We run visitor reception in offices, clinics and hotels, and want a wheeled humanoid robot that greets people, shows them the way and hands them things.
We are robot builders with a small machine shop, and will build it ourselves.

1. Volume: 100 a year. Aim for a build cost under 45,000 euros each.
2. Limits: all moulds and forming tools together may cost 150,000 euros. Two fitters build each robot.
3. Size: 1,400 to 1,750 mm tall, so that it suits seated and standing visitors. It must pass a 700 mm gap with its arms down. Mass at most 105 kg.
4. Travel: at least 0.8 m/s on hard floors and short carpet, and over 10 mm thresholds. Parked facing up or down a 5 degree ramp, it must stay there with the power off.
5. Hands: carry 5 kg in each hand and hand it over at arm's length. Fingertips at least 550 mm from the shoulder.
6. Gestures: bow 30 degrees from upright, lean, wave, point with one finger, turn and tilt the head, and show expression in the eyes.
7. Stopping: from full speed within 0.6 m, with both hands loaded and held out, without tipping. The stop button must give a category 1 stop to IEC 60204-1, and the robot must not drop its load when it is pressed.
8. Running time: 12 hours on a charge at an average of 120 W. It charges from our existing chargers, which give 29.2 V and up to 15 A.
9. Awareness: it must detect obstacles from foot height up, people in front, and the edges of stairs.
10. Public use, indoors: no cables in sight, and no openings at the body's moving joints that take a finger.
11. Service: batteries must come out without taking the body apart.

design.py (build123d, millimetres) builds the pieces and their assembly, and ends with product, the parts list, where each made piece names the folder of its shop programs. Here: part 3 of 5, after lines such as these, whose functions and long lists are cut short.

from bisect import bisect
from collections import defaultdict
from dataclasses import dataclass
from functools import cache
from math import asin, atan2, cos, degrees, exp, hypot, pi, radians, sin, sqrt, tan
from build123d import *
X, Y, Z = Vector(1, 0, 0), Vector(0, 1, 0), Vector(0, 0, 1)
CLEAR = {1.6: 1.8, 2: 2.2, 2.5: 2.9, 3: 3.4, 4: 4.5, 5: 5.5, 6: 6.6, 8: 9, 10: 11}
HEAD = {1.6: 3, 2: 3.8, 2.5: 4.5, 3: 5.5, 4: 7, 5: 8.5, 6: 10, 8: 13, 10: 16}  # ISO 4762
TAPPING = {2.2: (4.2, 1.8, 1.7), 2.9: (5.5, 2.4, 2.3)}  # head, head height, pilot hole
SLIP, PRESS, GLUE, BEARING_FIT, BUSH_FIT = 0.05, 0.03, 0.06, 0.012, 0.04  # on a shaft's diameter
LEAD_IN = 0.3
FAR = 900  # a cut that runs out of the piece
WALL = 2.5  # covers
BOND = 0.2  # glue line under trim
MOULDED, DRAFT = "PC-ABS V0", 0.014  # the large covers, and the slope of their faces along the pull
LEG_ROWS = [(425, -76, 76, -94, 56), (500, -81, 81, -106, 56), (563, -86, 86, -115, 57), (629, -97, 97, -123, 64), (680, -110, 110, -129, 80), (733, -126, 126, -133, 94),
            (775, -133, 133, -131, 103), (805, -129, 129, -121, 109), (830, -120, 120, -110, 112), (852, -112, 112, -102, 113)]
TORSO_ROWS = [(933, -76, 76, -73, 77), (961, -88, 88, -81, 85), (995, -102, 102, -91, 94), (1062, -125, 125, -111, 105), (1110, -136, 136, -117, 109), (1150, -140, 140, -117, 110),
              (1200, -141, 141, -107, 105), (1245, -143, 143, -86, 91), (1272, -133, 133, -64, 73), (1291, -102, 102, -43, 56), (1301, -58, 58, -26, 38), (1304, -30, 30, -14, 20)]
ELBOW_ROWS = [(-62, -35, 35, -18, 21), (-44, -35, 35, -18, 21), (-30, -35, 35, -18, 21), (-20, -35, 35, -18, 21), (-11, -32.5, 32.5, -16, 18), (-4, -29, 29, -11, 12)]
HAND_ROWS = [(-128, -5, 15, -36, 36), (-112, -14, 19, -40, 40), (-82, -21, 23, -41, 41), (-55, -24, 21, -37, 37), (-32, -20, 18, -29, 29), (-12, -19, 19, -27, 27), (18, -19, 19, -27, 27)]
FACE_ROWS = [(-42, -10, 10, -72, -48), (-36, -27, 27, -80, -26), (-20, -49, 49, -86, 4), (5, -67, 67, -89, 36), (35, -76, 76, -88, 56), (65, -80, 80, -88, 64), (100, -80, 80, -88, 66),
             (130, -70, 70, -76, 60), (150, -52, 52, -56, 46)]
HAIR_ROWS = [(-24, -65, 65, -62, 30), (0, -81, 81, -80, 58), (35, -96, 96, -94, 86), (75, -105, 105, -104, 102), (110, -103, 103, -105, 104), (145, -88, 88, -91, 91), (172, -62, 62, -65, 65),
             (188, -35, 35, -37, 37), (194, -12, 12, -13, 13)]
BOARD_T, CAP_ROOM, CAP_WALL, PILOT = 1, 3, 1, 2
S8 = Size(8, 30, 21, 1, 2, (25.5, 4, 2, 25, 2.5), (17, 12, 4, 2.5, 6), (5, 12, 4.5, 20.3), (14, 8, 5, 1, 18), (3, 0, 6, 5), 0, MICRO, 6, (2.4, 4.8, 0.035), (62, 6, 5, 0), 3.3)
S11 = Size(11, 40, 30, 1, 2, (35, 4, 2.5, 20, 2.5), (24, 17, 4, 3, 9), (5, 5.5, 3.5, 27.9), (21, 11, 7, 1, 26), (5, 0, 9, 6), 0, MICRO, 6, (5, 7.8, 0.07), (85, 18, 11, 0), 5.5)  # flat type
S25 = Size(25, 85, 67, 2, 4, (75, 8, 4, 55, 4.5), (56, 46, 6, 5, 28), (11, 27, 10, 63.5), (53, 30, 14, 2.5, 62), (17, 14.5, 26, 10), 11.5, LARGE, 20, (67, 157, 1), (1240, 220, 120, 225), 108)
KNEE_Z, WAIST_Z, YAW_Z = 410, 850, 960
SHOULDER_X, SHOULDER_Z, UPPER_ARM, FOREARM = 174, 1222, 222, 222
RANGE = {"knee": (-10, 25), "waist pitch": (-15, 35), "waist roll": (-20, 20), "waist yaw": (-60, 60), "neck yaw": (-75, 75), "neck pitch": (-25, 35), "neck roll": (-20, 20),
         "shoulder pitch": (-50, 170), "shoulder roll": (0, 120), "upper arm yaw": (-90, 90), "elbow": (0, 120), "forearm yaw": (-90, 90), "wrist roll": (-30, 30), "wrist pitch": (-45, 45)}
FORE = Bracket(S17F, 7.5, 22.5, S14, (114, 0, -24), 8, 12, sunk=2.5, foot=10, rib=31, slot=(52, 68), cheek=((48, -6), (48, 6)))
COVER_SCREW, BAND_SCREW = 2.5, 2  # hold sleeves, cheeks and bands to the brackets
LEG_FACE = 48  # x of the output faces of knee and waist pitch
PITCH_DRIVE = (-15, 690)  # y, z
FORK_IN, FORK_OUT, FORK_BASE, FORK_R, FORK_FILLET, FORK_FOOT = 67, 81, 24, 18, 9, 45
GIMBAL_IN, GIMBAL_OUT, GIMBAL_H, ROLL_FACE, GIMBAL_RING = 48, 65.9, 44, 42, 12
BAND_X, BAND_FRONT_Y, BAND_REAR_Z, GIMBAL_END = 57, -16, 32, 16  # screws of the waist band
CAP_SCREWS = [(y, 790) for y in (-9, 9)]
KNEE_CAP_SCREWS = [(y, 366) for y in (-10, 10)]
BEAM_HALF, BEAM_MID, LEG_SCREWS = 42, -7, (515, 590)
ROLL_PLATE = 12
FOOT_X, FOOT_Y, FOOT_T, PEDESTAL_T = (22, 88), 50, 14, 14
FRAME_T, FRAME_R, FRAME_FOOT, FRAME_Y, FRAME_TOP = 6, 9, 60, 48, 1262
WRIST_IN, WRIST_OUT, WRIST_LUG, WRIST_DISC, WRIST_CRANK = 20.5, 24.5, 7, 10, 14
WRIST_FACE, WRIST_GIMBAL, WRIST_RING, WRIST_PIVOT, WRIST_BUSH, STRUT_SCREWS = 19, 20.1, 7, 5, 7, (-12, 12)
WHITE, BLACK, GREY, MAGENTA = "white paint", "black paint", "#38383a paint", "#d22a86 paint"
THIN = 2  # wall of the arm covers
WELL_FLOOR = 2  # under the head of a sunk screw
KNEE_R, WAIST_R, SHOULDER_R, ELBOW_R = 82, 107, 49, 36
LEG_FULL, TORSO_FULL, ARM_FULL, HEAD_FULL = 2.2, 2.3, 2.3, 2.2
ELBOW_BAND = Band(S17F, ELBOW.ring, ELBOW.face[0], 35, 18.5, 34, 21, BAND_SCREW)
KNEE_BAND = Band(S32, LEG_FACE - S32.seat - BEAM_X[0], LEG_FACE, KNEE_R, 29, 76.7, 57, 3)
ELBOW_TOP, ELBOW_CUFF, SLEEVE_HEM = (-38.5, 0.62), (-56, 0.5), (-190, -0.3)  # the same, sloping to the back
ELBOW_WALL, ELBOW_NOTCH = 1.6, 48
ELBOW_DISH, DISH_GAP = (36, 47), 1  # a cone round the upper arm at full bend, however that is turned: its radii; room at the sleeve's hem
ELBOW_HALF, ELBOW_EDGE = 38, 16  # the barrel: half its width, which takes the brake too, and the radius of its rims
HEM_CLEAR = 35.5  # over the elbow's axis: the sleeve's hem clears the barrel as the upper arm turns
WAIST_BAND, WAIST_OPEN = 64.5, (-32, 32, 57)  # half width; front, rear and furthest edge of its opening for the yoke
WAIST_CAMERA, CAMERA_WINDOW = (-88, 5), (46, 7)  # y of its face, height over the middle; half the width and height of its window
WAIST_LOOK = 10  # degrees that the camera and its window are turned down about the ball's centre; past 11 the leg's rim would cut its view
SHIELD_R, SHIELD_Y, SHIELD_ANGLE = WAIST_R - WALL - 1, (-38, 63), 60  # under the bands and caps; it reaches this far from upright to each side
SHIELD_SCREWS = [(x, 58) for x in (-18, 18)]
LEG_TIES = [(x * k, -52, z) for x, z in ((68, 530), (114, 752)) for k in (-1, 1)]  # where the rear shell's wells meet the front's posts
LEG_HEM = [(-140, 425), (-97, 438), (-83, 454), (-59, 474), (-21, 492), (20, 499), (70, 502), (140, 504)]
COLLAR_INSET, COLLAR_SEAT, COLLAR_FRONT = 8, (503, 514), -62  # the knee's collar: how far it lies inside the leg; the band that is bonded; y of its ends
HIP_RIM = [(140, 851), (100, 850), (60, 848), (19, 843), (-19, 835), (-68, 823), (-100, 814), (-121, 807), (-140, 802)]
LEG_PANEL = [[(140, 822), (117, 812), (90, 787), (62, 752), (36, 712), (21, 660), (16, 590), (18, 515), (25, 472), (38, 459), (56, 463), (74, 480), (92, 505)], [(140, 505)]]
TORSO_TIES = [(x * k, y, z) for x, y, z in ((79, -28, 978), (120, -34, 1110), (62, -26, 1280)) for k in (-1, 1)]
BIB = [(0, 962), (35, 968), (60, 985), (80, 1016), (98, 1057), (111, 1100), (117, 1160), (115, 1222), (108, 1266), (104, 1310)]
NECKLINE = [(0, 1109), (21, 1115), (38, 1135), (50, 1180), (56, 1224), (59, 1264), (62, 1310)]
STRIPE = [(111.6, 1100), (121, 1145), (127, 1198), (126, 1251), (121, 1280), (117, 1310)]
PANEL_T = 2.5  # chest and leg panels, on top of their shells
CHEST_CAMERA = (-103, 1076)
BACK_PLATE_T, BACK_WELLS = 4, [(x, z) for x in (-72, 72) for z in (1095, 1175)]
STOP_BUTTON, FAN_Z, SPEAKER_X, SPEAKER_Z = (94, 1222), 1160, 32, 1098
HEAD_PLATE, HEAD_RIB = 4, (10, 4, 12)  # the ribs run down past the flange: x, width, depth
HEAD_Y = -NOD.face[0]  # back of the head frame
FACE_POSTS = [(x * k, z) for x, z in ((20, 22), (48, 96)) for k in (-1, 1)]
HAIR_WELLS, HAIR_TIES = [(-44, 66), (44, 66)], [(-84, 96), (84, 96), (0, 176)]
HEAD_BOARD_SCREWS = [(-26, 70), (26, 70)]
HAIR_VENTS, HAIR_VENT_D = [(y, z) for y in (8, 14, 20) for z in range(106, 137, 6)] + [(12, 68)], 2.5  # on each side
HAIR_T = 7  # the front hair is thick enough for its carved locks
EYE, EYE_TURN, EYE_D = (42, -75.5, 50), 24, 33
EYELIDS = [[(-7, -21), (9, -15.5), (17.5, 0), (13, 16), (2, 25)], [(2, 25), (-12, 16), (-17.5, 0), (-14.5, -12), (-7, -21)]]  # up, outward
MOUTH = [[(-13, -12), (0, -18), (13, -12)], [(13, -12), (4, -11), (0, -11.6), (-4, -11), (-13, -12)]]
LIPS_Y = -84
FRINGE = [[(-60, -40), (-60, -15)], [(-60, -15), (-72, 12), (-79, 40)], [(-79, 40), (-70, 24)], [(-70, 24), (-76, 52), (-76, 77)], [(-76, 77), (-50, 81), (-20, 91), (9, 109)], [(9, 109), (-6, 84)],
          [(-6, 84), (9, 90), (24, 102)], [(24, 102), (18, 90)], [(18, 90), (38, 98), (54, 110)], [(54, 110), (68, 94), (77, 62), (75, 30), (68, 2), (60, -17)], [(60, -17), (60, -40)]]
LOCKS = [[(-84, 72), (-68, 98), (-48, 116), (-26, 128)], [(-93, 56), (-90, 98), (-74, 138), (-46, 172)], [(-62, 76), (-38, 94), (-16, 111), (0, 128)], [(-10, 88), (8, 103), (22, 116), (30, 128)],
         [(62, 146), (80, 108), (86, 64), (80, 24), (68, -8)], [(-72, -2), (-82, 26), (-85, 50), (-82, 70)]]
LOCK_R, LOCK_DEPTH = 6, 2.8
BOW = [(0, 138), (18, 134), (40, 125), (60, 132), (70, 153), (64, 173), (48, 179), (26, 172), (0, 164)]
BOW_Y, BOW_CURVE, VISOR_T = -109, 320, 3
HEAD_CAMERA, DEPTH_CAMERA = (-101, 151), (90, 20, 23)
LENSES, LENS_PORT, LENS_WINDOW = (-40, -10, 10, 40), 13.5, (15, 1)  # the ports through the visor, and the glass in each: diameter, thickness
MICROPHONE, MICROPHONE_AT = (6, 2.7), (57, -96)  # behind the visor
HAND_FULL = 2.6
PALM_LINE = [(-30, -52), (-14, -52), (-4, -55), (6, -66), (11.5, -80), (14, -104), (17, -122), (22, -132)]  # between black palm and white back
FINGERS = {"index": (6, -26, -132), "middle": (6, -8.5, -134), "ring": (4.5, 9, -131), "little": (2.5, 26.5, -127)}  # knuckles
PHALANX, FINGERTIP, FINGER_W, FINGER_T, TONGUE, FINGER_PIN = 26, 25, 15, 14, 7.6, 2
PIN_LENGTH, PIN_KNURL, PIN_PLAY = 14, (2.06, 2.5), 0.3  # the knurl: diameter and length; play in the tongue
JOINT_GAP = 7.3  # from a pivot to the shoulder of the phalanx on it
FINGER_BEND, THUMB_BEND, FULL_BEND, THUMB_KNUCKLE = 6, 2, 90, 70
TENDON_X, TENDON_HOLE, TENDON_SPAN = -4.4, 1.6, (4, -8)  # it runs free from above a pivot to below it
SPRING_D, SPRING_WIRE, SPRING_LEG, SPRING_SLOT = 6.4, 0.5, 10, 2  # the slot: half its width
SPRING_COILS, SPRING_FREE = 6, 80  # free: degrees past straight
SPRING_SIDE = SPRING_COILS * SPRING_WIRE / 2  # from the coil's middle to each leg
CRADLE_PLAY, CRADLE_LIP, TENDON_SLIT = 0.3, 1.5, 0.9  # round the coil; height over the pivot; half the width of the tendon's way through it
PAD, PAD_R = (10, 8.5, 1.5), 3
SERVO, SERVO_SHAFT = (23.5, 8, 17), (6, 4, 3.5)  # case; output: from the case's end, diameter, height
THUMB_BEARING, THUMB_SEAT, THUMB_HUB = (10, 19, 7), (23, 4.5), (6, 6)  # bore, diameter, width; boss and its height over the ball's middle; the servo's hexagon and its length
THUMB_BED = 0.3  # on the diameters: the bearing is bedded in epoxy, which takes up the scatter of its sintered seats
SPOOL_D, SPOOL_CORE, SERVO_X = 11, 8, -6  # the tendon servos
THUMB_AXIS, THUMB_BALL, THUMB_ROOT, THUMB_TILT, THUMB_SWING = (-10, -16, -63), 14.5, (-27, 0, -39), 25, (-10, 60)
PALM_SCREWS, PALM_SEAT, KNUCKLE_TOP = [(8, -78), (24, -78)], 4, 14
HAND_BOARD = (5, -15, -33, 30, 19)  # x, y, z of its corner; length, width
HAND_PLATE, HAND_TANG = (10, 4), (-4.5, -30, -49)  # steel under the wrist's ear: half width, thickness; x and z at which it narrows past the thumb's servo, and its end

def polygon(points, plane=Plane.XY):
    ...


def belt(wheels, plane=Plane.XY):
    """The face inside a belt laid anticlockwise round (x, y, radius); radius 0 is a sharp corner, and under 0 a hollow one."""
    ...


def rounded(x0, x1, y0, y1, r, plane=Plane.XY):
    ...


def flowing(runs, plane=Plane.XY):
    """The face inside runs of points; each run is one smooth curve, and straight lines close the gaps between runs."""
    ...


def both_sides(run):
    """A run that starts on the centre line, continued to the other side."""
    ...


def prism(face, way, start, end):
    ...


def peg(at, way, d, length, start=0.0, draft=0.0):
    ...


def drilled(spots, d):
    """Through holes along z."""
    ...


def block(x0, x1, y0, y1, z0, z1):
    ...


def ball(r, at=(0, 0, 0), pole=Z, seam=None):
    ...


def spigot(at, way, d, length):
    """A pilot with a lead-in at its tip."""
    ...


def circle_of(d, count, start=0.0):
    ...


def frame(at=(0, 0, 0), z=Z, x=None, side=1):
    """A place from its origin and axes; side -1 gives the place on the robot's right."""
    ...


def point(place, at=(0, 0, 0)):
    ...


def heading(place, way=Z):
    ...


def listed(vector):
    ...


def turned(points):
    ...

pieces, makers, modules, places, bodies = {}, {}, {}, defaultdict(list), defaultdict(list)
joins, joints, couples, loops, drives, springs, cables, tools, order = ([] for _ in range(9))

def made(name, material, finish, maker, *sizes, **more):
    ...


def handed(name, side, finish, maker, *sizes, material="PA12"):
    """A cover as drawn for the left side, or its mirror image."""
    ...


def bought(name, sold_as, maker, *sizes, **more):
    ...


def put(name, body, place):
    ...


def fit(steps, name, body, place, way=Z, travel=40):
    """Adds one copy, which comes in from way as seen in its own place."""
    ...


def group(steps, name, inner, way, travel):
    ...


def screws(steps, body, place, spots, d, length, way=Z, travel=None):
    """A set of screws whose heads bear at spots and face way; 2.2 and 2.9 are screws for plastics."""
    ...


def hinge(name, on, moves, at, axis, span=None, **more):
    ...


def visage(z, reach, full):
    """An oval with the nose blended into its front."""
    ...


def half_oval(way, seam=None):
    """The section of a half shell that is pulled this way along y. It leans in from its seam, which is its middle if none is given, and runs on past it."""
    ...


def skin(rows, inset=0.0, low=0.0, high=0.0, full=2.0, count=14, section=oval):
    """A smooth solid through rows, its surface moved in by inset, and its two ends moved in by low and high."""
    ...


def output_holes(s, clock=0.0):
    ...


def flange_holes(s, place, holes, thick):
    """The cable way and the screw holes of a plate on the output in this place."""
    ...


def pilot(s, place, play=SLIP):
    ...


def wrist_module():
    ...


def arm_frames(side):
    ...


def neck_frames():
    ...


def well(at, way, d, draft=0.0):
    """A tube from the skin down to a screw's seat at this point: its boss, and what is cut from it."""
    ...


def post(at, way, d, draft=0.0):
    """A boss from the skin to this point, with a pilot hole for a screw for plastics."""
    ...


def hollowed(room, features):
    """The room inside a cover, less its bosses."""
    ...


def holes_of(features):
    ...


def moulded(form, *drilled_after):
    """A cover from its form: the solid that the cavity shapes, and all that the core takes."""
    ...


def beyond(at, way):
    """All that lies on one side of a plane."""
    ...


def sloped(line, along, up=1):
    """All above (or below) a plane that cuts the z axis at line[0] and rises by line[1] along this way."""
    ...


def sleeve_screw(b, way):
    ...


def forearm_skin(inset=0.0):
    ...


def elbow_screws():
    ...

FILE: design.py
def elbow_body(inset):
    """Barrel, neck and cuff of the elbow, dished a little for the upper arm at full bend."""
    cuff = forearm_skin(inset) & sloped((ELBOW_TOP[0] - inset * hypot(1, ELBOW_TOP[1]), ELBOW_TOP[1]), Y, -1)
    folded = Vector(0, -sin(radians(RANGE["elbow"][1])), cos(radians(RANGE["elbow"][1])))
    dish = Solid.make_cone(ELBOW_DISH[0] + inset, ELBOW_DISH[1] + inset, 90, Plane((0, 0, 0), x_dir=X, z_dir=folded))
    half, rim = ELBOW_HALF - inset, [(k * (ELBOW_HALF - ELBOW_EDGE), ELBOW_R - ELBOW_EDGE, ELBOW_EDGE - inset) for k in (1, -1)]
    barrel = Solid.revolve(belt([(-half, 0, 0), (half, 0, 0), *rim], Plane.XZ), 360, Axis.X)
    neck = skin(ELBOW_ROWS, inset, high=inset, full=4, count=8) & sloped((ELBOW_TOP[0] - 6, ELBOW_TOP[1]), Y)
    return cuff.fuse(neck).cut(dish & beyond(folded * (HEM_CLEAR - DISH_GAP - inset), folded)).fuse(barrel)


@cache
def make_elbow_cheek(outer):
    way, (on_plate, tie) = X if outer else -X, elbow_screws()
    features = [well(on_plate, X, COVER_SCREW), well(tie, X, 2.2)] if outer else [post(tie, -X, 2.2)]
    half = ELBOW_BAND.half + 0.7
    notch = lambda grow: prism(belt([(0, 0, ELBOW_BAND.r + 1.5 + grow), (-60, -ELBOW_NOTCH - grow, 0), (-22, 8 - ELBOW_NOTCH, 8 + grow)], Plane.YZ), X, -half - grow, half + grow)
    with BuildPart() as cheek:
        add(elbow_body(0) & (beyond((0, 0, 0), way) & sloped(ELBOW_CUFF, Y)))
        add(hollowed(elbow_body(ELBOW_WALL), features).cut(notch(ELBOW_WALL) & block(-FAR, FAR, -FAR, -FORE.foot - 1, -FAR, -29)), mode=Mode.SUBTRACT)
        add([notch(0)] + holes_of(features), mode=Mode.SUBTRACT)
    return cheek.part


def make_forearm_sleeve():
    features = [well(sleeve_screw(FORE, Y), Y, COVER_SCREW), (block(-5, 5, -FAR, sleeve_screw(FORE, -Y).Y - 0.3, -FORE.front - 2, -FORE.front + 3), [])]  # the pad in front bears on the ring
    with BuildPart() as sleeve:
        add(forearm_skin() & sloped(ELBOW_CUFF, Y, -1))
        add(hollowed(forearm_skin(THIN), features), mode=Mode.SUBTRACT)
        add(holes_of(features), mode=Mode.SUBTRACT)
    return sleeve.part


def make_wrist_cap():
    """Over a wrist lug and its pivot screw; x runs up the arm."""
    r, high = 12.5, 4.5
    with BuildPart() as cap:
        extrude(belt([(0, 0, r), (14, -r + 3, 0), (14, r - 3, 0)]), high, Z)
        fillet(cap.edges().group_by(Axis.Z)[-1].sort_by(Axis.X)[:-1], 3.5)
        Cylinder(4, 2.7, align=(Align.CENTER, Align.CENTER, Align.MIN), mode=Mode.SUBTRACT)
    return cap.part


def cover_forearm(steps, side):
    who, at = "left " if side > 0 else "right ", arm_frames(side)
    body, flip, (on_plate, tie) = who + "forearm", lambda v: (side * v.X, v.Y, v.Z), elbow_screws()
    for name, outer in (("outer elbow cheek", True), ("inner elbow cheek", False)):
        out = side * (1 if outer else -1)  # it comes in under the hem of the sleeve and in front of the bracket, and is lifted back into place
        steps.append({"put": [put(handed(name, side, BLACK, make_elbow_cheek, outer), body, at["forearm"])],
                      "path": [listed(point(at["forearm"], move) - point(at["forearm"])) for move in ((3.8 * out, -2.8, -2.5), (42 * out, 0, 0))]})
    screws(steps, body, at["forearm"], [flip(on_plate + X * WELL_FLOOR)], COVER_SCREW, 6, X * side)
    screws(steps, body, at["forearm"], [flip(tie + X * WELL_FLOOR)], 2.2, 9.5, X * side, 45)
    fit(steps, made("Forearm sleeve", "PA12", WHITE, make_forearm_sleeve), body, at["forearm"], -Z, 210)
    screws(steps, body, at["forearm"], [sleeve_screw(FORE, Y) + Y * WELL_FLOOR], COVER_SCREW, 8, Y, 25)
    for k, lug in ((1, "Wrist strut"), (-1, "Wrist fork")):
        cap = put(made("Wrist cap", "PA12", WHITE, make_wrist_cap), who + "wrist", place := at["wrist"] * frame((k * WRIST_OUT, 0, 0), X * k, Z, side))
        steps.append({"put": [cap], "path": [listed(heading(place) * 2.2), listed(heading(place, -X) * 20)]})
        joins.append([cap, f"{lug}-{len(places[lug])}", "glue"])  # on foam tape, which lets go for the pivot screw


def make_knee_cap():
    """Drawn about the knee, for the robot's left."""
    features = [well((LEG_FACE + PEDESTAL_T, y, z - KNEE_Z), X, 3) for y, z in KNEE_CAP_SCREWS]
    with BuildPart() as cap:
        add(ball(KNEE_R, pole=Y, seam=-X) & block(KNEE_BAND.half + 0.8, FAR, -FAR, FAR, -22, FAR).fuse(block(LEG_FACE + PEDESTAL_T, FAR, -17, 17, -51, 0)))
        add(hollowed(ball(KNEE_R - WALL, pole=Y, seam=-X), features), mode=Mode.SUBTRACT)
        add(holes_of(features), mode=Mode.SUBTRACT)
    return cap.part


def make_waist_cap():
    features = [well((FORK_OUT, y, z - WAIST_Z), X, 3) for y, z in CAP_SCREWS]
    with BuildPart() as cap:
        add(ball(WAIST_R, pole=Y, seam=-X) & block(WAIST_BAND + 1, FAR, -FAR, FAR, -66, FAR))
        add(hollowed(ball(WAIST_R - WALL, pole=Y, seam=-X), features), mode=Mode.SUBTRACT)
        add([block(0, FORK_OUT, -22, 22, -FAR, -50)] + [block(0, FORK_OUT + 3, k * 20, k * 68, -FAR, -34) for k in (-1, 1)], mode=Mode.SUBTRACT)
        add(holes_of(features), mode=Mode.SUBTRACT)
    return cap.part

def make_waist_shield():
    """It rolls with the torso under the bands and caps, and keeps the top of the ball shut to fingers."""
    back, half, reach = ROLL_FACE + ROLL_PLATE, S25.out[0] / 2 + 0.3, 2 * WAIST_R
    fan = polygon([(0, 0), *((k * reach * sin(radians(SHIELD_ANGLE)), reach * cos(radians(SHIELD_ANGLE))) for k in (1, -1))], Plane.XZ)
    web = block(-half - 4, half + 4, back, back + WALL, SHIELD_SCREWS[0][1] - 7, FAR)
    with BuildPart() as shield:
        add(ball(SHIELD_R, pole=Y, seam=-Z) & prism(fan, Y, *SHIELD_Y))
        add(ball(SHIELD_R - THIN, pole=Y, seam=-Z).cut(web), mode=Mode.SUBTRACT)
        add([block(-half, half, -FAR, back, 0, FAR)] + [peg((x, back, z), Y, CLEAR[3], WALL) for x, z in SHIELD_SCREWS], mode=Mode.SUBTRACT)
    return shield.part


def make_front_waist_band():
    (y, z), (wide, high), down = WAIST_CAMERA, CAMERA_WINDOW, Rot(WAIST_LOOK, 0, 0)
    arms = [(block(x - 5, x + 5, -FAR, BAND_FRONT_Y + 5, GIMBAL_H, GIMBAL_H + 7), []) for x in (-BAND_X, BAND_X)]
    groove = Solid.revolve(polygon([(98, z - 8), (125, z - 37), (125, z + 37), (98, z + 8)], Plane.XZ), 360, Axis.Z).moved(down * Pos(0, 1, 0) * Rot(0, 0, 90))
    with BuildPart() as band:
        add(ball(WAIST_R, pole=X, seam=Y) & prism(polygon([(0, 0), (-200, -132), (-200, 200), (WAIST_OPEN[0], 200), (WAIST_OPEN[0], 60), (0, 60)], Plane.YZ), X, -WAIST_BAND, WAIST_BAND))
        add(hollowed(ball(WAIST_R - WALL, pole=X, seam=Y), arms + [(block(-62, 62, -FAR, y + 12, z - 18, z + 18).moved(down), [])]), mode=Mode.SUBTRACT)
        add([groove & block(-62, 62, -FAR, 0, -FAR, FAR), camera_room(y, z).moved(down), prism(rounded(-wide, wide, z - high, z + high, 3, Plane.XZ), Y, -FAR, 0).moved(down)], mode=Mode.SUBTRACT)
        add([hole for x in (-BAND_X, BAND_X) for hole in (peg((x, BAND_FRONT_Y, 30), Z, CLEAR[3], 25), peg((x, BAND_FRONT_Y, GIMBAL_H + 3), Z, 6.5, 8))], mode=Mode.SUBTRACT)
    return band.part


def make_rear_waist_band():
    features = [well((x, GIMBAL_END, BAND_REAR_Z), Y, 3) for x in (-BAND_X, BAND_X)]
    with BuildPart() as band:
        add(ball(WAIST_R, pole=X, seam=-Y) & prism(polygon([(0, 0), (200, -168), (200, 200), (WAIST_OPEN[1], 200), (WAIST_OPEN[1], 60), (0, 60)], Plane.YZ), X, -WAIST_BAND, WAIST_BAND))
        add(hollowed(ball(WAIST_R - WALL, pole=X, seam=-Y), features), mode=Mode.SUBTRACT)
        add(prism(polygon([(-64, 0), (64, 0), (60, WAIST_OPEN[2]), (-60, WAIST_OPEN[2])]), Z, 50, FAR), mode=Mode.SUBTRACT)
        add(holes_of(features), mode=Mode.SUBTRACT)
    return band.part


def leg_skin(way, inset=0.0):
    return skin(LEG_ROWS, inset, low=-0.1 * inset, high=-0.1 * inset, full=LEG_FULL, section=half_oval(way))


def leg_side(way, offset=0.0):
    """All before or behind the seam, which follows the leg's widest line."""
    seam = [((y0 + y1) / 2 + offset, z) for z, _, _, y0, y1 in LEG_ROWS]
    return prism(flowing([seam, [(seam[-1][0], 2 * FAR)], [(way * FAR, 2 * FAR)], [(way * FAR, 0)], [(seam[0][0], 0)]], Plane.YZ), X, -FAR, FAR)


def past_edge(run, height, drop=0.0):
    """All between the hem or the rim of the hips and this height."""
    return prism(flowing([[(y, z - drop) for y, z in run], [(2 * run[-1][0], height)], [(2 * run[0][0], height)]], Plane.YZ), X, -FAR / 2, FAR / 2)


def front_leg_form():
    posts = [post(at, -Y, 2.9, DRAFT) for at in LEG_TIES]
    room = hollowed(leg_skin(-1, WALL).cut(past_edge(HIP_RIM, FAR, WALL)), posts)
    return leg_skin(-1).cut(past_edge(HIP_RIM, FAR), peg((0, -60, 459), -Y, 3.5, FAR)), room.fuse(leg_side(1), past_edge(LEG_HEM, 300), waist_room(), *holes_of(posts))


def waist_room():
    return ball(WAIST_R + 2, (0, 0, WAIST_Z), Y, Z)


def make_front_leg_shell():
    return moulded(front_leg_form())


def leg_wells():
    return [(BEAM_MID, PITCH_DRIVE[0] + BEAM_HALF, z) for z in LEG_SCREWS]


def rear_leg_form():
    wells = [well(at, Y, 2.9, DRAFT) for at in LEG_TIES] + [well(at, Y, 4, DRAFT) for at in leg_wells()]
    return leg_skin(1).cut(past_edge(LEG_HEM, 300), *holes_of(wells)), hollowed(leg_skin(1, WALL).fuse(leg_side(-1), past_edge(HIP_RIM, FAR)), wells)


def make_rear_leg_shell():
    return moulded(rear_leg_form())


def make_hip_ledge():
    """Closes the top of the rear shell round the waist; the front shell has its own."""
    with BuildPart() as ledge:
        add(leg_skin(1, WALL + BOND) & past_edge(HIP_RIM, FAR, 12).cut(past_edge(HIP_RIM, 2 * FAR), leg_side(-1, 0.3)))
        add(ball(WAIST_R + 1, (0, 0, WAIST_Z), Z, -Y), mode=Mode.SUBTRACT)
    return ledge.part


def make_knee_collar():
    """It comes down from inside the rear shell to the knee's ball, and keeps fingers out as the leg leans."""
    (low, top), r = COLLAR_SEAT, KNEE_R + 1.5
    with BuildPart() as collar:
        add(skin(LEG_ROWS, COLLAR_INSET, full=LEG_FULL) & block(-FAR, FAR, COLLAR_FRONT, FAR, KNEE_Z + 30, top))
        add((leg_skin(1, WALL + BOND) & block(-FAR, FAR, -FAR, FAR, low, top)).cut(leg_side(-1, 0.3)))
        add(skin(LEG_ROWS, COLLAR_INSET + THIN, full=LEG_FULL), mode=Mode.SUBTRACT)
        revolve(belt([(0, -FAR, 0), (r, -FAR, 0), (0, 0, r)], Plane.XY.offset(KNEE_Z)) & block(0, FAR, -FAR, FAR, 0, FAR), Axis((0, 0, KNEE_Z), Y), mode=Mode.SUBTRACT)
        add(peg(leg_wells()[0], Y, 18, FAR), mode=Mode.SUBTRACT)
    return collar.part


def leg_panel_form():
    return leg_skin(-1, -BOND - THIN) & prism(flowing(LEG_PANEL, Plane.XZ), Y, -FAR, 40), leg_skin(-1, -BOND).fuse(leg_side(1, -3))


@cache
def make_leg_panel():
    return moulded(leg_panel_form())


def torso_skin(way, inset=0.0):
    return skin(TORSO_ROWS, inset, low=-1 if inset > 0 else 0, high=inset, full=TORSO_FULL, count=26, section=half_oval(way, 0))


def torso_openings():
    return [peg((0, 0, 1250), Z, 77.5, FAR)] + [ball(SHOULDER_R + 2, (k * SHOULDER_X, 0, SHOULDER_Z), Z, X * k) for k in (-1, 1)]


def camera_window():
    z = CHEST_CAMERA[1]
    return prism(belt([(0, z - 3, 8), (8, z + 6, 1.5), (-8, z + 6, 1.5)], Plane.XZ), Y, -FAR, 0)


def torso_form(way, bosses, cored, cut):
    hem = sloped((TORSO_ROWS[0][0] + 0.5, DRAFT), Y * way, -1)
    inside = torso_skin(way, WALL).fuse(beyond((0, 0, 0), -Y * way), *torso_openings()).cut(*bosses)
    return torso_skin(way).cut(hem, *cut), inside.fuse(*cored) if cored else inside


def front_torso_form():
    posts, seat_at = [post(at, -Y, 2.9, DRAFT) for at in TORSO_TIES], (0, *CHEST_CAMERA)
    camera_seat = peg(seat_at, -Y, 25, 30, 0, DRAFT).cut(peg(seat_at, -Y, 22, 31, -1, -DRAFT))
    return torso_form(-1, [camera_seat, *(boss for boss, _ in posts)], holes_of(posts), [camera_window()])


def make_front_torso_shell():
    return moulded(front_torso_form())


def rear_torso_form():
    y, z = STOP_BUTTON
    features = [well(at, Y, 2.9, DRAFT) for at in TORSO_TIES] + [well((x, FRAME_Y + BACK_PLATE_T, h), Y, 3, DRAFT) for x, h in BACK_WELLS]
    features.append((peg((0, y - 3, z), Y, 49, 60, 0, DRAFT), [peg((0, y, z), Y, 44, 60, 0, DRAFT), peg((0, y, z), Y, 22.3, 5, -5)]))
    vents = [prism(rounded(-wide, wide, h - 1.5, h + 1.5, 1.4, Plane.XZ), Y, 60, FAR) for wide, middle in ((24, FAN_Z), (50, SPEAKER_Z)) for h in range(middle - 18, middle + 19, 9)]
    return torso_form(1, [boss for boss, _ in features], [], holes_of(features) + vents)


def make_rear_torso_shell():
    return moulded(rear_torso_form())


def chest_trim(runs, thick):
    """The form of a layer of this outline on the front shell."""
    return torso_skin(-1, -BOND - thick) & prism(flowing(runs, Plane.XZ), Y, -FAR, 1), torso_skin(-1, -BOND).fuse(beyond((0, -1, 0), Y))


def chest_panel_form():
    outside, inside = chest_trim([both_sides(BIB), both_sides(NECKLINE)[::-1]], PANEL_T)
    return outside.cut(camera_window()), inside


def make_chest_panel():
    return moulded(chest_panel_form())


def make_chest_window():
    outside, inside = chest_trim([both_sides([(max(x - 0.5, 0), z + 0.5) for x, z in NECKLINE])], 1.2)
    with BuildPart() as window:
        add(outside)
        add([inside, torso_openings()[0]], mode=Mode.SUBTRACT)
    return window.part


@cache
def make_shoulder_strip():
    outside, inside = chest_trim([[(STRIPE[0][0] + 1.5, STRIPE[0][1]), *STRIPE[1:]], [(x + 0.6, z) for x, z in BIB[:4:-1]]], PANEL_T)
    with BuildPart() as strip:
        add(outside)
        add(inside, mode=Mode.SUBTRACT)
    return strip.part


def face_skin(inset=0.0):
    return skin(FACE_ROWS, inset, low=inset, high=-0.1 * inset, full=HEAD_FULL, count=30, section=visage)


def hair_skin(inset=0.0):
    return skin(HAIR_ROWS, inset, low=-0.1 * inset, high=inset, count=18)


def eye_place(side):
    return frame(EYE, (sin(radians(EYE_TURN)), -cos(radians(EYE_TURN)), 0), Z, side)


def make_head_frame():
    place, (rib, wide, deep) = frame((0, HEAD_Y, 0), -Y, X), HEAD_RIB
    with BuildPart() as plate:
        add(prism(belt([(0, 0, 14), (48, 62, 8), (48, 98, 8), (-48, 98, 8), (-48, 62, 8)], Plane.XZ), Y, HEAD_Y - HEAD_PLATE, HEAD_Y))
        add([peg((x, HEAD_Y, z), Y, 8, 10) for x, z in HAIR_WELLS] + [block(x - wide / 2, x + wide / 2, HEAD_Y - HEAD_PLATE - deep, HEAD_Y - 1, -7, 104) for x in (-rib, rib)] + [pilot(S8, place, 0.4)])
        add(flange_holes(S8, place, output_holes(S8, 45), HEAD_PLATE), mode=Mode.SUBTRACT)
        add([peg((x, HEAD_Y, z), -Y, 3.3, HEAD_PLATE) for x, z in FACE_POSTS] + [peg((x, HEAD_Y + 10, z), -Y, TAPPING[2.9][2], 11) for x, z in HAIR_WELLS], mode=Mode.SUBTRACT)
        add([peg((x, HEAD_Y, z), -Y, 5.5, HEAD_PLATE + 1.5) for x, z in HEAD_BOARD_SCREWS])
        add([peg((x, HEAD_Y, z), -Y, TAPPING[2.2][2], HEAD_PLATE + 1.5) for x, z in HEAD_BOARD_SCREWS], mode=Mode.SUBTRACT)
    return plate.part


def make_face():
    features = [post((x, HEAD_Y - HEAD_PLATE, z), -Y, 2.9) for x, z in FACE_POSTS]
    features.append((block(-17, 17, -FAR, LIPS_Y + 2.5, -22, -8), [prism(flowing(MOUTH, Plane.XZ), Y, -FAR, LIPS_Y)]))
    for side in (1, -1):
        at, way = point(eye_place(side)), heading(eye_place(side))
        socket = prism(flowing([[(u, -side * v) for u, v in lid] for lid in EYELIDS]), Z, -3, 20).moved(eye_place(side))
        features.append((peg(at, way, EYE_D + 21, 30, -10), [peg(at, way, EYE_D + 0.3, 30, -12), peg(at, way, EYE_D + 5.4, -6, -12), socket]))
    with BuildPart() as face:
        add(face_skin() & prism(polygon([(-FAR, -60), (-38, -60), (-38, -4), (-14, 24), (-14, 112), (-FAR, 112)], Plane.YZ), X, -FAR, FAR))
        add(hollowed(face_skin(WALL), features), mode=Mode.SUBTRACT)
        add(holes_of(features), mode=Mode.SUBTRACT)
    return face.part


def make_eye_lens():
    r, pupil = EYE_D / 2, 6.5
    with BuildPart() as lens:
        revolve(flowing([[(pupil, -6)], [(r, -6)], [(r, -3), (12, -1), (pupil, 0)]], Plane.XZ), Axis.Z)
    return lens.part


def make_eye_display():
    return turned([(0, -10), (EYE_D / 2 + 2.5, -10), (EYE_D / 2 + 2.5, -6), (6.3, -6), (6.3, -1), (0, -0.5)])


def bow(grow, y):
    """The two-lobed outline of the visor."""
    half = [(x * (1 + grow / 70), 152 + (z - 152) * (1 + grow / 27)) for x, z in BOW]
    return Face(Wire([Edge.make_spline([Vector(x, y, z) for x, z in half + [(-x, z) for x, z in half[-2:0:-1]]], periodic=True)]))


def behind_bow(inset):
    return Solid.make_cylinder(BOW_CURVE - inset, 300, Plane((0, BOW_Y + BOW_CURVE, 0), x_dir=Y, z_dir=Z))


def hair_hem():
    return sloped((-2, 0.35), Y)


def lock(points):
    """The flute between two locks: a round bar drawn over the hair, which dips into it in the middle."""
    hits = [min(hair_skin().find_intersection_points(Axis((x, -FAR, z), Y)), key=lambda hit: hit[0].Y) for x, z in points]
    path = Edge.make_spline([at + out * (LOCK_R - LOCK_DEPTH if 0 < k < len(hits) - 1 else LOCK_R + 0.5) for k, (at, out) in enumerate(hits)])
    return Solid.sweep(Face(Wire.make_circle(LOCK_R, Plane(path @ 0, x_dir=hits[0][1].cross(path % 0).cross(path % 0) * -1, z_dir=path % 0))), Wire([path]))


def microphones():
    return [Vector(side * MICROPHONE_AT[0], MICROPHONE_AT[1], HEAD_CAMERA[1]) for side in (1, -1)]


def make_front_hair():
    y, z = HEAD_CAMERA
    features = [post((x, 0, h), -Y, 2.9) for x, h in HAIR_TIES] + [(block(-48, 48, -FAR, y + 25, z - 13, z + 13), [])]
    with BuildPart() as hair:
        add(hair_skin() & (beyond((0, 0, 0), -Y) & hair_hem()))
        for points in LOCKS:
            add(lock(points), mode=Mode.SUBTRACT)
        add(Solid.make_loft([bow(grow, y).outer_wire() for grow, y in ((-1, BOW_Y), (-1.5, -80), (-12, -30))]) & behind_bow(VISOR_T))
        add(hollowed(hair_skin(HAIR_T), features), mode=Mode.SUBTRACT)
        add(prism(flowing(FRINGE, Plane.XZ), Y, -FAR, -12), mode=Mode.SUBTRACT)
        add(holes_of(features) + [camera_room(y, z), prism(rounded(-50, 50, z - 7.5, z + 7.5, 5, Plane.XZ), Y, -FAR, y - 1), prism(rounded(-44.5, 44.5, z - 5, z + 5, 4.5, Plane.XZ), Y, -FAR, y + 1)], mode=Mode.SUBTRACT)
        add([hole for at in microphones() for hole in (peg(at, -Y, MICROPHONE[0] + 0.3, 20), peg(at, Y, 4, 60))], mode=Mode.SUBTRACT)
    return hair.part


def make_rear_hair():
    features = [well((x, 0, z), Y, 2.9) for x, z in HAIR_TIES] + [well((x, HEAD_Y + 10, z), Y, 2.9) for x, z in HAIR_WELLS]
    with BuildPart() as hair:
        add(hair_skin() & (beyond((0, 0, 0), Y) & hair_hem()))
        add(hair_skin(WALL), mode=Mode.SUBTRACT)
        add([boss & hair_skin(1) for boss, _ in features])
        add(holes_of(features), mode=Mode.SUBTRACT)
        add([peg((0, y, z), X, HAIR_VENT_D, 120, -120) for y, z in HAIR_VENTS], mode=Mode.SUBTRACT)
    return hair.part


def lens_windows():
    """Each lies square to the visor's curve, a little under its face."""
    outward = [Vector(x / BOW_CURVE, -sqrt(1 - (x / BOW_CURVE) ** 2)) for x in LENSES]
    return [frame(Vector(0, BOW_Y + BOW_CURVE, HEAD_CAMERA[1]) + way * (BOW_CURVE - LENS_WINDOW[1] - 0.2), way, Z) for way in outward]


def make_visor():
    """The camera looks through four open ports, each closed by a clear window."""
    with BuildPart() as visor:
        add(prism(bow(0, 0), Y, -FAR, 0) & behind_bow(0))
        add(behind_bow(VISOR_T - 0.05), mode=Mode.SUBTRACT)
        for place in lens_windows():
            add([peg(point(place), heading(place), LENS_WINDOW[0] + BOND, VISOR_T), peg(point(place), -heading(place), LENS_PORT, VISOR_T)], mode=Mode.SUBTRACT)
        add([peg(at, -Y, 1.5, FAR) for at in microphones()], mode=Mode.SUBTRACT)
    return visor.part


def make_lens_window():
    with BuildPart() as window:
        Cylinder(LENS_WINDOW[0] / 2, LENS_WINDOW[1], align=(Align.CENTER, Align.CENTER, Align.MIN))
    return window.part


def camera_room(y, z):
    x, half = DEPTH_CAMERA[0] / 2 + 0.2, DEPTH_CAMERA[1] / 2 + 0.2
    return prism(rounded(-x, x, z - half, z + half, 6, Plane.XZ), Y, y, -20)


def make_depth_camera():
    """Its face is y = 0, and it looks toward -y."""
    wide, high, deep = DEPTH_CAMERA
    with BuildPart() as camera:
        add(prism(rounded(-wide / 2, wide / 2, -high / 2, high / 2, 6, Plane.XZ), Y, 0, deep))
        add([peg((x, 0, 0), Y, 6, 1.5) for x in LENSES], mode=Mode.SUBTRACT)
    return camera.part


def make_case(x, y, z, holes, hole, ear):
    """A bought unit as a box that stands on z = 0, with a mounting flange out to its screw holes."""
    reach = [max(half / 2, *(abs(p[k]) + hole + 1 for p in holes)) for k, half in enumerate((x, y))]
    with BuildPart() as unit:
        extrude(rounded(-x / 2, x / 2, -y / 2, y / 2, 2.5), z, Z)
        extrude(rounded(-reach[0], reach[0], -reach[1], reach[1], 2), ear, Z)
        add(drilled(holes, hole), mode=Mode.SUBTRACT)
    return unit.part


def fit_unit(steps, name, sold_as, grams, body, place, box, holes, d, length, ear=2, finish="dark grey plastic"):
    hole = d + 0.4 if d in TAPPING else CLEAR[d]
    copy = fit(steps, bought(name, sold_as, make_case, *box, tuple(holes), hole, ear, material="electronics in a case", finish=finish, grams=grams), body, place, Z, box[2] + 10)
    screws(steps, body, place, [(x, y, ear) for x, y in holes], d, length)
    return copy


def depth_camera():
    return bought("Depth camera", "stereo depth and colour camera 90 x 20 x 23, field 58 degrees high, USB, 5 V 3 W", make_depth_camera, material="aluminium case", finish="black plastic", grams=72)


def build_head(steps):
    at = neck_frames()[2]
    fit(steps, made("Head frame", "PA12", "white plastic", make_head_frame), "head", at, -Y, 20)
    screws(steps, "head", at, [(x, HEAD_Y - HEAD_PLATE, z) for x, z in output_holes(S8, 45)], 2.5, 8, -Y)
    fit_unit(steps, "Head controller", "camera, display and microphone controller 44 x 44 with USB host and a coaxial video link that brings its 12 V, 3 W", 28, "head", at * frame((0, HEAD_Y, HEAD_BOARD_SCREWS[0][1]), Y, X), (44, 44, 10),
             [(x, 0) for x, _ in HEAD_BOARD_SCREWS], 2.2, 6.5, 2, "green")
    inner = [{"put": [face := put(made("Face", "PA12", WHITE, make_face), "head", at)]}]
    for side in (1, -1):
        display = bought("Eye display", "round colour display 38 with cover glass, 3.3 V", make_eye_display, material="glass", finish="black", grams=9)
        joins.append([fit(inner, display, "head", at * eye_place(side), -Z, 15), face, "glue"])
        joins.append([fit(inner, made("Eye lens", "resin", "#3f7fc0 plastic", make_eye_lens), "head", at * eye_place(side), Z, 15), face, "glue"])
    group(steps, "face", inner, heading(at, -Y), 80)
    screws(steps, "head", at, [(x, HEAD_Y, z) for x, z in FACE_POSTS], 2.9, 13, Y)
    inner = [{"put": [hair := put(made("Front hair", "PA12", MAGENTA, make_front_hair), "head", at)]}]
    joins.append([fit(inner, depth_camera(), "head", at * Pos(0, *HEAD_CAMERA), Y, 100), hair, "glue"])
    r, deep = MICROPHONE[0] / 2, MICROPHONE[1]
    capsule = bought("Microphone", "6 mm microphone with screened lead, matched for arrays, 2 V", turned, [(0, 0), (r, 0), (r, deep, 0.3), (0, deep)], material="aluminium", finish="black")
    joins.extend([fit(inner, capsule, "head", at * frame(spot, -Y), Z, 12), hair, "glue"] for spot in microphones())
    joins.append([visor := fit(inner, made("Visor", "resin", "black plastic", make_visor), "head", at, -Y, 10), hair, "glue"])
    window = bought("Lens window", f"optical glass window {LENS_WINDOW[0]} x {LENS_WINDOW[1]}, coated for visible light and 850 nm", make_lens_window, material="glass", finish="clear")
    joins.extend([fit(inner, window, "head", at * place, Z, 5), visor, "glue"] for place in lens_windows())
    fit(steps, made("Rear hair", "PA12", MAGENTA, make_rear_hair), "head", at, Y, 110)
    screws(steps, "head", at, [(x, HEAD_Y + 10 + WELL_FLOOR, z) for x, z in HAIR_WELLS], 2.9, 9.5, Y, 125)
    group(steps, "front hair", inner, heading(at, -Y), 110)
    screws(steps, "head", at, [(x, WELL_FLOOR, z) for x, z in HAIR_TIES], 2.9, 9.5, Y, 75)


def hand_skin():
    return skin(HAND_ROWS, full=HAND_FULL, count=14)


def palm_side():
    return prism(flowing([PALM_LINE, [(22, -FAR)], [(-30, -FAR)]], Plane.XZ), Y, -60, 60)


def tendon_servos():
    """Where each servo's output leaves its case, as (origin, axis, way to the case's far end)."""
    fingers = {name: ((SERVO_X, 16 * k - 24, -103.5), -X, Z) for k, name in enumerate(FINGERS)}
    return fingers | {"thumb": ((SERVO_X, 8, -58), -X, Y), "thumb tip": ((SERVO_X, 8, -69.5), -X, Y)}


def swing_servo():
    return (THUMB_AXIS[0], THUMB_AXIS[1], THUMB_AXIS[2] + 12), -Z, Y


def servo_room(at, way, along, deep):
    (long, wide, _), end = SERVO, SERVO_SHAFT[0]
    return block(-end - 0.15, long - end + 0.15, -wide / 2 - 0.15, wide / 2 + 0.15, -deep, 0).moved(frame(at, way, along))


def make_servo_case():
    (long, wide, high), (end, d, _) = SERVO, SERVO_SHAFT
    with BuildPart() as case:
        extrude(rounded(-end, long - end, -wide / 2, wide / 2, 1), high, -Z)
        Cylinder(d / 2 + 0.03, 4, align=(Align.CENTER, Align.CENTER, Align.MAX), mode=Mode.SUBTRACT)
    return case.part


def make_servo_output():
    return turned([(0, -4), (SERVO_SHAFT[1] / 2, -4), (SERVO_SHAFT[1] / 2, SERVO_SHAFT[2], LEAD_IN), (0, SERVO_SHAFT[2])])


def spool_section():
    bore, r, core = (SERVO_SHAFT[1] - PRESS) / 2, SPOOL_D / 2, SPOOL_CORE / 2
    return [(bore, 0.5, 0.2), (r, 0.5), (r, 1.3), (core, 1.3), (core, 3.3), (r, 3.3), (r, 4.1), (bore, 4.1)]


def make_spool():
    with BuildPart() as spool:
        revolve(polygon(spool_section(), Plane.XZ), Axis.Z)
        add(peg((SPOOL_CORE / 2 + 0.5, 0, 3), Z, 0.8, 2), mode=Mode.SUBTRACT)  # the tendon is drawn taut through it and soldered, after one dead turn
    return spool.part


def finger_section(grow=0.0):
    x, y = FINGER_T / 2, FINGER_W / 2
    return belt([(2.5 - x, 2.5 - y, 2.5 + grow), (x - 5.5, 5.5 - y, 5.5 + grow), (x - 5.5, y - 5.5, 5.5 + grow), (2.5 - x, y - 2.5, 2.5 + grow)])


def knuckle(top):
    """The fork for a phalanx, about its pivot and up to top: the solid, and what is cut from it. Its square back is the stop."""
    r = FINGER_T / 2
    outline = belt([(0, 0, r), (r, -r - 0.2, 0), (r, top, 0), (-r, top, 0)], Plane.XZ)
    slot, leg = TONGUE / 2 + 0.3, (SPRING_D + SPRING_WIRE) / 2
    return prism(finger_section(), Z, -r - 1, top) & prism(outline, Y, -FINGER_W, FINGER_W), [
        block(-FINGER_T, r - 1.2, -slot, slot, -FINGER_T, 6), block(-1, leg, -SPRING_SLOT, SPRING_SLOT, 0, SPRING_LEG + 0.5), peg((0, 0, 0), Y, FINGER_PIN, FINGER_W / 2 + 1, -FINGER_W / 2 - 1)]


def tongue():
    """The blade, and what is cut from it. A cradle holds the spring's coil on the pivot and off the tendon; the other link's leg swings over its lip."""
    r, leg = FINGER_T / 2 - 1.5, (SPRING_D + SPRING_WIRE) / 2
    room = leg + CRADLE_PLAY
    cradle = belt([(0, 0, room), (room, FINGER_T, 0), (-FINGER_T, FINGER_T, 0), (-FINGER_T, CRADLE_LIP, 0), (-room, CRADLE_LIP, 0)], Plane.XZ)
    return prism(belt([(0, 0, r), (-r, -JOINT_GAP, 0), (r, -JOINT_GAP, 0)], Plane.XZ), Y, -TONGUE / 2, TONGUE / 2), [
        prism(cradle, Y, -SPRING_SLOT, SPRING_SLOT), block(-FINGER_T, TENDON_X + 1, -TENDON_SLIT, TENDON_SLIT, -JOINT_GAP, FINGER_T),
        block(0, leg, -SPRING_SLOT, SPRING_SLOT, -SPRING_LEG - 0.5, 0), peg((0, 0, 0), Y, FINGER_PIN + PIN_PLAY, FINGER_W, -FINGER_W)]


def make_knuckle():
    fork, slot = knuckle(KNUCKLE_TOP)
    with BuildPart() as piece:
        add(fork)
        add(slot + [peg((TENDON_X, 0, 0), Z, TENDON_HOLE + 0.6, KNUCKLE_TOP)], mode=Mode.SUBTRACT)
    return piece.part


def make_phalanx():
    (fork, slot), (blade, clevis) = knuckle(PHALANX - JOINT_GAP), tongue()
    with BuildPart() as phalanx:
        add([fork.moved(Pos(0, 0, -PHALANX)), blade])
        add([cut.moved(Pos(0, 0, -PHALANX)) for cut in slot] + clevis + [peg((TENDON_X, 0, 0), -Z, TENDON_HOLE, PHALANX)], mode=Mode.SUBTRACT)
    return phalanx.part


def make_fingertip():
    (blade, clevis), x, y = tongue(), FINGER_T / 2, FINGER_W / 2
    with BuildPart() as tip:
        add(prism(finger_section(), Z, -FINGERTIP, -JOINT_GAP))
        add(prism(flowing([[(-x - 1, 0)], [(-x - 1, 4 - FINGERTIP), (-x + 3, 0.3 - FINGERTIP), (1.5, 3 - FINGERTIP), (x - 1.2, -14), (x + 0.3, -JOINT_GAP + 1)], [(x + 0.3, 0)]], Plane.XZ), Y, -FINGER_W, FINGER_W), mode=Mode.INTERSECT)
        add(prism(belt([(0, 5.8 - FINGERTIP, 5.7), (y + 1.5, 0, 0), (-y - 1.5, 0, 0)], Plane.YZ), X, -FINGER_T, FINGER_T), mode=Mode.INTERSECT)
        add(blade)
        add(clevis + [peg((TENDON_X, 0, 0), -Z, TENDON_HOLE, 16), peg((-x, 0, -15), X, 3.2, 4.2)], mode=Mode.SUBTRACT)  # the tendon's crimp lies under the pad
    return tip.part


def make_finger_pad():
    with BuildPart() as pad:
        with BuildSketch():
            RectangleRounded(PAD[1], PAD[0], PAD_R)
        extrude(amount=PAD[2])
    return pad.part


def make_finger_spring():
    r, wire, half = SPRING_D / 2, SPRING_WIRE, SPRING_SIDE + 0.3
    with BuildPart() as spring:
        add(peg((0, 0, 0), Y, SPRING_D + wire, half, -half).cut(peg((0, 0, 0), Y, SPRING_D - wire, 2, -2)))
        add([peg((r - 0.01, k * SPRING_SIDE, 0), Z * k, wire, SPRING_LEG) for k in (-1, 1)])
    return spring.part


def make_finger_pin():
    """Its knurled end bites into one cheek of the fork; the tongue turns on the ground shank."""
    r, (knurl, long) = FINGER_PIN / 2, PIN_KNURL
    return turned([(0, 0), (knurl / 2, 0, 0.2), (knurl / 2, long), (r, long + 0.2), (r, PIN_LENGTH, 0.3), (0, PIN_LENGTH)])


def thumb_root():
    """The thumb's first pivot, seen from the swing axis at the middle of its ball."""
    return Pos(THUMB_ROOT) * Rot(0, THUMB_TILT, 0) * Rot(0, 0, 180)


def thumb_cone(grow):
    end = point(thumb_root(), (0, 0, 8))
    return Solid.make_cone(THUMB_BALL - 0.5 + grow, 10.3 + grow, end.length + grow, Plane((0, 0, 0), z_dir=end))


def hexagon(across, z0, z1):
    return prism(polygon(circle_of(across / cos(pi / 6), 6)), Z, z0, z1)


def make_servo_hub():
    with BuildPart() as hub:
        add(hexagon(THUMB_HUB[0], 0.5, 0.5 + THUMB_HUB[1]))
        add(peg((0, 0, 0), Z, SERVO_SHAFT[1] - PRESS, FAR), mode=Mode.SUBTRACT)
    return hub.part


def make_thumb_base():
    """Its journal runs in a bearing in the palm; the servo only turns it, by a hexagon that slides out when the hand is opened."""
    (fork, slot), (bore, _, wide), low = knuckle(14), THUMB_BEARING, THUMB_SEAT[1]
    exit_at = point(thumb_root(), (TENDON_X, 0, 5))
    with BuildPart() as base:
        add([ball(THUMB_BALL, pole=Y), thumb_cone(0).cut(block(-30, 30, -30, 30, -30, 8.5).moved(thumb_root())), fork.moved(thumb_root())])
        add([beyond((0, 0, low - 0.4), Z)] + [cut.moved(thumb_root()) for cut in slot], mode=Mode.SUBTRACT)
        add([peg((0, 0, low), -Z, bore + 2.5, 1), spigot((0, 0, low), Z, bore - THUMB_BED, wide)])
        add(hexagon(THUMB_HUB[0] + 0.1, low + wide - THUMB_HUB[1] - 0.3, FAR), mode=Mode.SUBTRACT)
        add([peg(exit_at, -exit_at, 3, exit_at.length, -1), prism(polygon([(-4, -4), (20, -4), (20, 20), (-8, 20)]), Z, -2.5, 1.2)], mode=Mode.SUBTRACT)  # the tendons cross the swing axis
    return base.part


def servo_leads():
    """The way of the servos' bus: from the board to the thumb's, and down and across the palm."""
    return [block(-7, 6, -4, 0, -58, -45), block(3, 10, -8, 2.5, -86, -50), block(3, 11, -26, 26, -87, -81)]

def hand_plate_outline(gap=0.0):
    """Across the hand and up the arm, from the wrist's centre."""
    half, (side, step_z, end) = HAND_PLATE[0], HAND_TANG
    return [(half - 4, half - 4, 4 + gap), (4 - half, half - 4, 4 + gap), (4 - half, step_z + 8, 4 + gap), (side - 4, step_z - 4, gap - 4), (side + 3, end + 3, 3 + gap), (half - 3, end + 3, 3 + gap)]


def make_hand_plate():
    with BuildPart() as plate:
        extrude(belt(hand_plate_outline()), HAND_PLATE[1], Z)
        add(drilled(output_holes(S11, 45), CLEAR[3]), mode=Mode.SUBTRACT)
    return plate.part


def thumb_seat(d):
    return peg(THUMB_AXIS, Z, d, THUMB_SEAT[1] + THUMB_BEARING[2], THUMB_SEAT[1])


@cache
def make_hand_back():
    x, y, z, long, wide = HAND_BOARD
    wrist = wrist_module()
    with BuildPart() as back:
        add(hand_skin().cut(palm_side()))
        add(block(-FAR, FAR, -FAR, FAR, 0, FAR).cut(peg((0, 0, 0), Y, 33, FAR, -FAR)), mode=Mode.SUBTRACT)
        add([peg((0, -WRIST_FACE, 0), Y, S11.od + 4, 41), ball(31.2, pole=Y, seam=Z) & block(-FAR, FAR, -WRIST_FACE, 18.5, -FAR, FAR)], mode=Mode.SUBTRACT)
        add([peg(point(wrist, (u, v, 0)), -Y, HEAD[3] + 0.4, 20) for u, v in output_holes(S11, 45)], mode=Mode.SUBTRACT)
        pocket = [(x, z + 20 * (z > 0), r) for x, z, r in hand_plate_outline(0.1)]
        add(prism(belt(pocket, Plane.XZ), Y, -WRIST_FACE - HAND_PLATE[1] - 0.1, 0.1 - WRIST_FACE), mode=Mode.SUBTRACT)
        add([block(SERVO_X - 5, SERVO_X + SERVO[2] + 0.1, 1.85, 25.65, -90, -52.3), servo_room(*swing_servo(), SERVO[2]), servo_room(*swing_servo(), -20), *servo_leads(),
             peg(swing_servo()[0], -Z, THUMB_SEAT[0] + 0.6, 30), peg(THUMB_AXIS, -Z, 2 * THUMB_BALL + 1.6, 30, -THUMB_SEAT[1])], mode=Mode.SUBTRACT)
        add([block(x - 0.15, x + BOARD_T + 0.15, y - 0.2, y + long + 0.2, z, -70), block(x, x + 5, y + 1.5, y + long - 1.5, z, -70), peg((x + 2.5, 0, -20), -Z, 4.5, 20)], mode=Mode.SUBTRACT)
        add([peg((PALM_SEAT, v, w), X, TAPPING[2.9][2], 13.6) for v, w in PALM_SCREWS], mode=Mode.SUBTRACT)
    return back.part


def tendon_way(name):
    """From a finger's spool to the top of its knuckle."""
    (x, y, z), _, _ = tendon_servos()[name]
    return Vector(x - 2.3, y, z - SPOOL_CORE / 2 - 0.3), Vector(x - 2.3, y, z - 9), Vector(FINGERS[name]) + Vector(TENDON_X, 0, KNUCKLE_TOP + 0.5)


@cache
def make_palm():
    lower = THUMB_BEARING[2] + 0.3  # the thumb's base comes in this far below its place
    with BuildPart() as palm:
        add(hand_skin() & palm_side())
        add([block(x - 30, x + 30, y - 8, y + 8, z - 20, z + 7.4) + block(x - 30, x - 7.5, y - 8, y + 8, z, z + 9) for x, y, z in FINGERS.values()], mode=Mode.SUBTRACT)
        add([prism(finger_section(0.1), Z, 0, KNUCKLE_TOP).moved(Pos(at)) for at in FINGERS.values()], mode=Mode.SUBTRACT)
        add([servo_room(*servo, 40) for servo in tendon_servos().values()] + [peg(at, X, SPOOL_D + 1, 40, -5) for at, _, _ in tendon_servos().values()], mode=Mode.SUBTRACT)
        for top, _, end in map(tendon_way, FINGERS):
            add(block(top.X - 1.5, end.X + 2, min(top.Y, end.Y) - 1.5, max(top.Y, end.Y) + 1.5, end.Z - 1, top.Z - 3) + block(top.X - 1.5, top.X + 1.5, top.Y - 2, top.Y + 2, end.Z, top.Z), mode=Mode.SUBTRACT)
        socket = prism(belt([(0, z, THUMB_BALL + 0.8) for z in (0, -lower)], Plane.YZ), X, -30, 0).fuse(peg((0, 0, 0), -Z, 2 * THUMB_BALL + 1.4, lower, -THUMB_SEAT[1]), ball(THUMB_BALL + 0.6, (0, 0, -lower), Y))
        add([socket.cut(beyond((0, 0, THUMB_SEAT[1]), Z)).moved(Pos(THUMB_AXIS)), thumb_cone(0.5).moved(Pos(THUMB_AXIS) * Pos(0, 0, -lower))], mode=Mode.SUBTRACT)
        add(block(SERVO_X - 4.5, SERVO_X - 0.5, -8, 8, -72, -56), mode=Mode.SUBTRACT)
        for angle in range(THUMB_SWING[0], THUMB_SWING[1] + 1, 35):
            add(thumb_cone(2).cut(beyond((0, 0, THUMB_SEAT[1]), Z)).moved(Pos(THUMB_AXIS) * Rot(0, 0, angle)), mode=Mode.SUBTRACT)
        add(thumb_seat(THUMB_SEAT[0]))
        add(thumb_seat(THUMB_BEARING[1] + THUMB_BED), mode=Mode.SUBTRACT)
        add(servo_leads() + [hole for v, w in PALM_SCREWS for hole in (peg((PALM_SEAT, v, w), X, 3.3, 20), peg((PALM_SEAT, v, w), -X, 6, 40))], mode=Mode.SUBTRACT)
    return palm.part


def make_hand_board():
    with BuildPart() as board:
        Box(HAND_BOARD[3], HAND_BOARD[4], BOARD_T, align=Align.MIN)
    return board.part


def fit_servo(steps, name, hand, output, place, way, travel):
    sold_as = "coreless micro bus servo 23.5 x 8 x 17, steel gears, splined output, full turn, 7.4 V, 0.6 N m"
    by = [put(bought("Finger servo case", sold_as, make_servo_case, material="aluminium", finish="black anodised aluminium", grams=8), hand, place),
          put(bought("Finger servo output", sold_as, make_servo_output, material="steel", finish="bright steel"), output, place)]
    steps.append({"put": by, **({"from": listed(heading(place, way)), "travel": travel} if travel else {})})
    return by


def build_digit(steps, name, parent, carrier, place, count, bend):
    """Phalanges, each on its pin and spring; returns (joint, copy, place) for each."""
    out = []
    for k, part in enumerate(("knuckle", "middle joint", "end joint")[:count] if count > 2 else ("knuckle", "end joint")):
        joint, base, place = f"{name} {part}", place, place * Rot(0, bend, 0)
        piece = made("Fingertip", "PA12", WHITE, make_fingertip) if k == count - 1 else made("Phalanx", "PA12", WHITE, make_phalanx)
        inner = [{"put": [link := put(piece, joint, place)]}]
        joins.append([fit(inner, made("Finger pad", "rubber", "black rubber", make_finger_pad), joint, place * frame((-FINGER_T / 2, 0, -PHALANX / 2), -X, Z), Z, 5), link, "glue"])
        spring = bought("Finger spring", f"torsion spring, wire {SPRING_WIRE}, {SPRING_COILS} coils of {SPRING_D}, legs {SPRING_LEG}, free {SPRING_FREE} degrees past straight", make_finger_spring,
                        material="music wire", finish="bright steel", flexible=True)
        spring = fit(inner, spring, joint, place, Z, 18)
        group(steps, joint, inner, heading(place, -Z), 16)
        pin = bought("Finger pin", f"solid hinge pin {FINGER_PIN} x {PIN_LENGTH}, ground, one end knurled", make_finger_pin, material="stainless steel 420", finish="stainless steel")
        joins.append([fit(steps, pin, parent, base * frame((0, -PIN_LENGTH / 2, 0), Y, X), -Z, PIN_LENGTH + 1), carrier, "press"])
        hinge(joint, parent, joint, point(place), heading(place, Y), (-bend, (THUMB_KNUCKLE if (count, k) == (2, 0) else FULL_BEND) - bend))
        springs.append({"copy": spring, "from": [parent, listed(point(place, (SPRING_D / 2, SPRING_SIDE, SPRING_LEG)))], "to": [joint, listed(point(place, (SPRING_D / 2, -SPRING_SIDE, -SPRING_LEG)))]})
        out.append((joint, link, place))
        parent, carrier, place = joint, link, place * Pos(0, 0, -PHALANX)
    return out


def tendon_lever():
    """A tendon spans a bent joint as a chord: its mean distance from the pivot."""
    above, below = (Vector(TENDON_X, 0, z) for z in TENDON_SPAN)
    return ((above - below).length - (above - point(Rot(0, FULL_BEND, 0), below)).length) / radians(FULL_BEND)
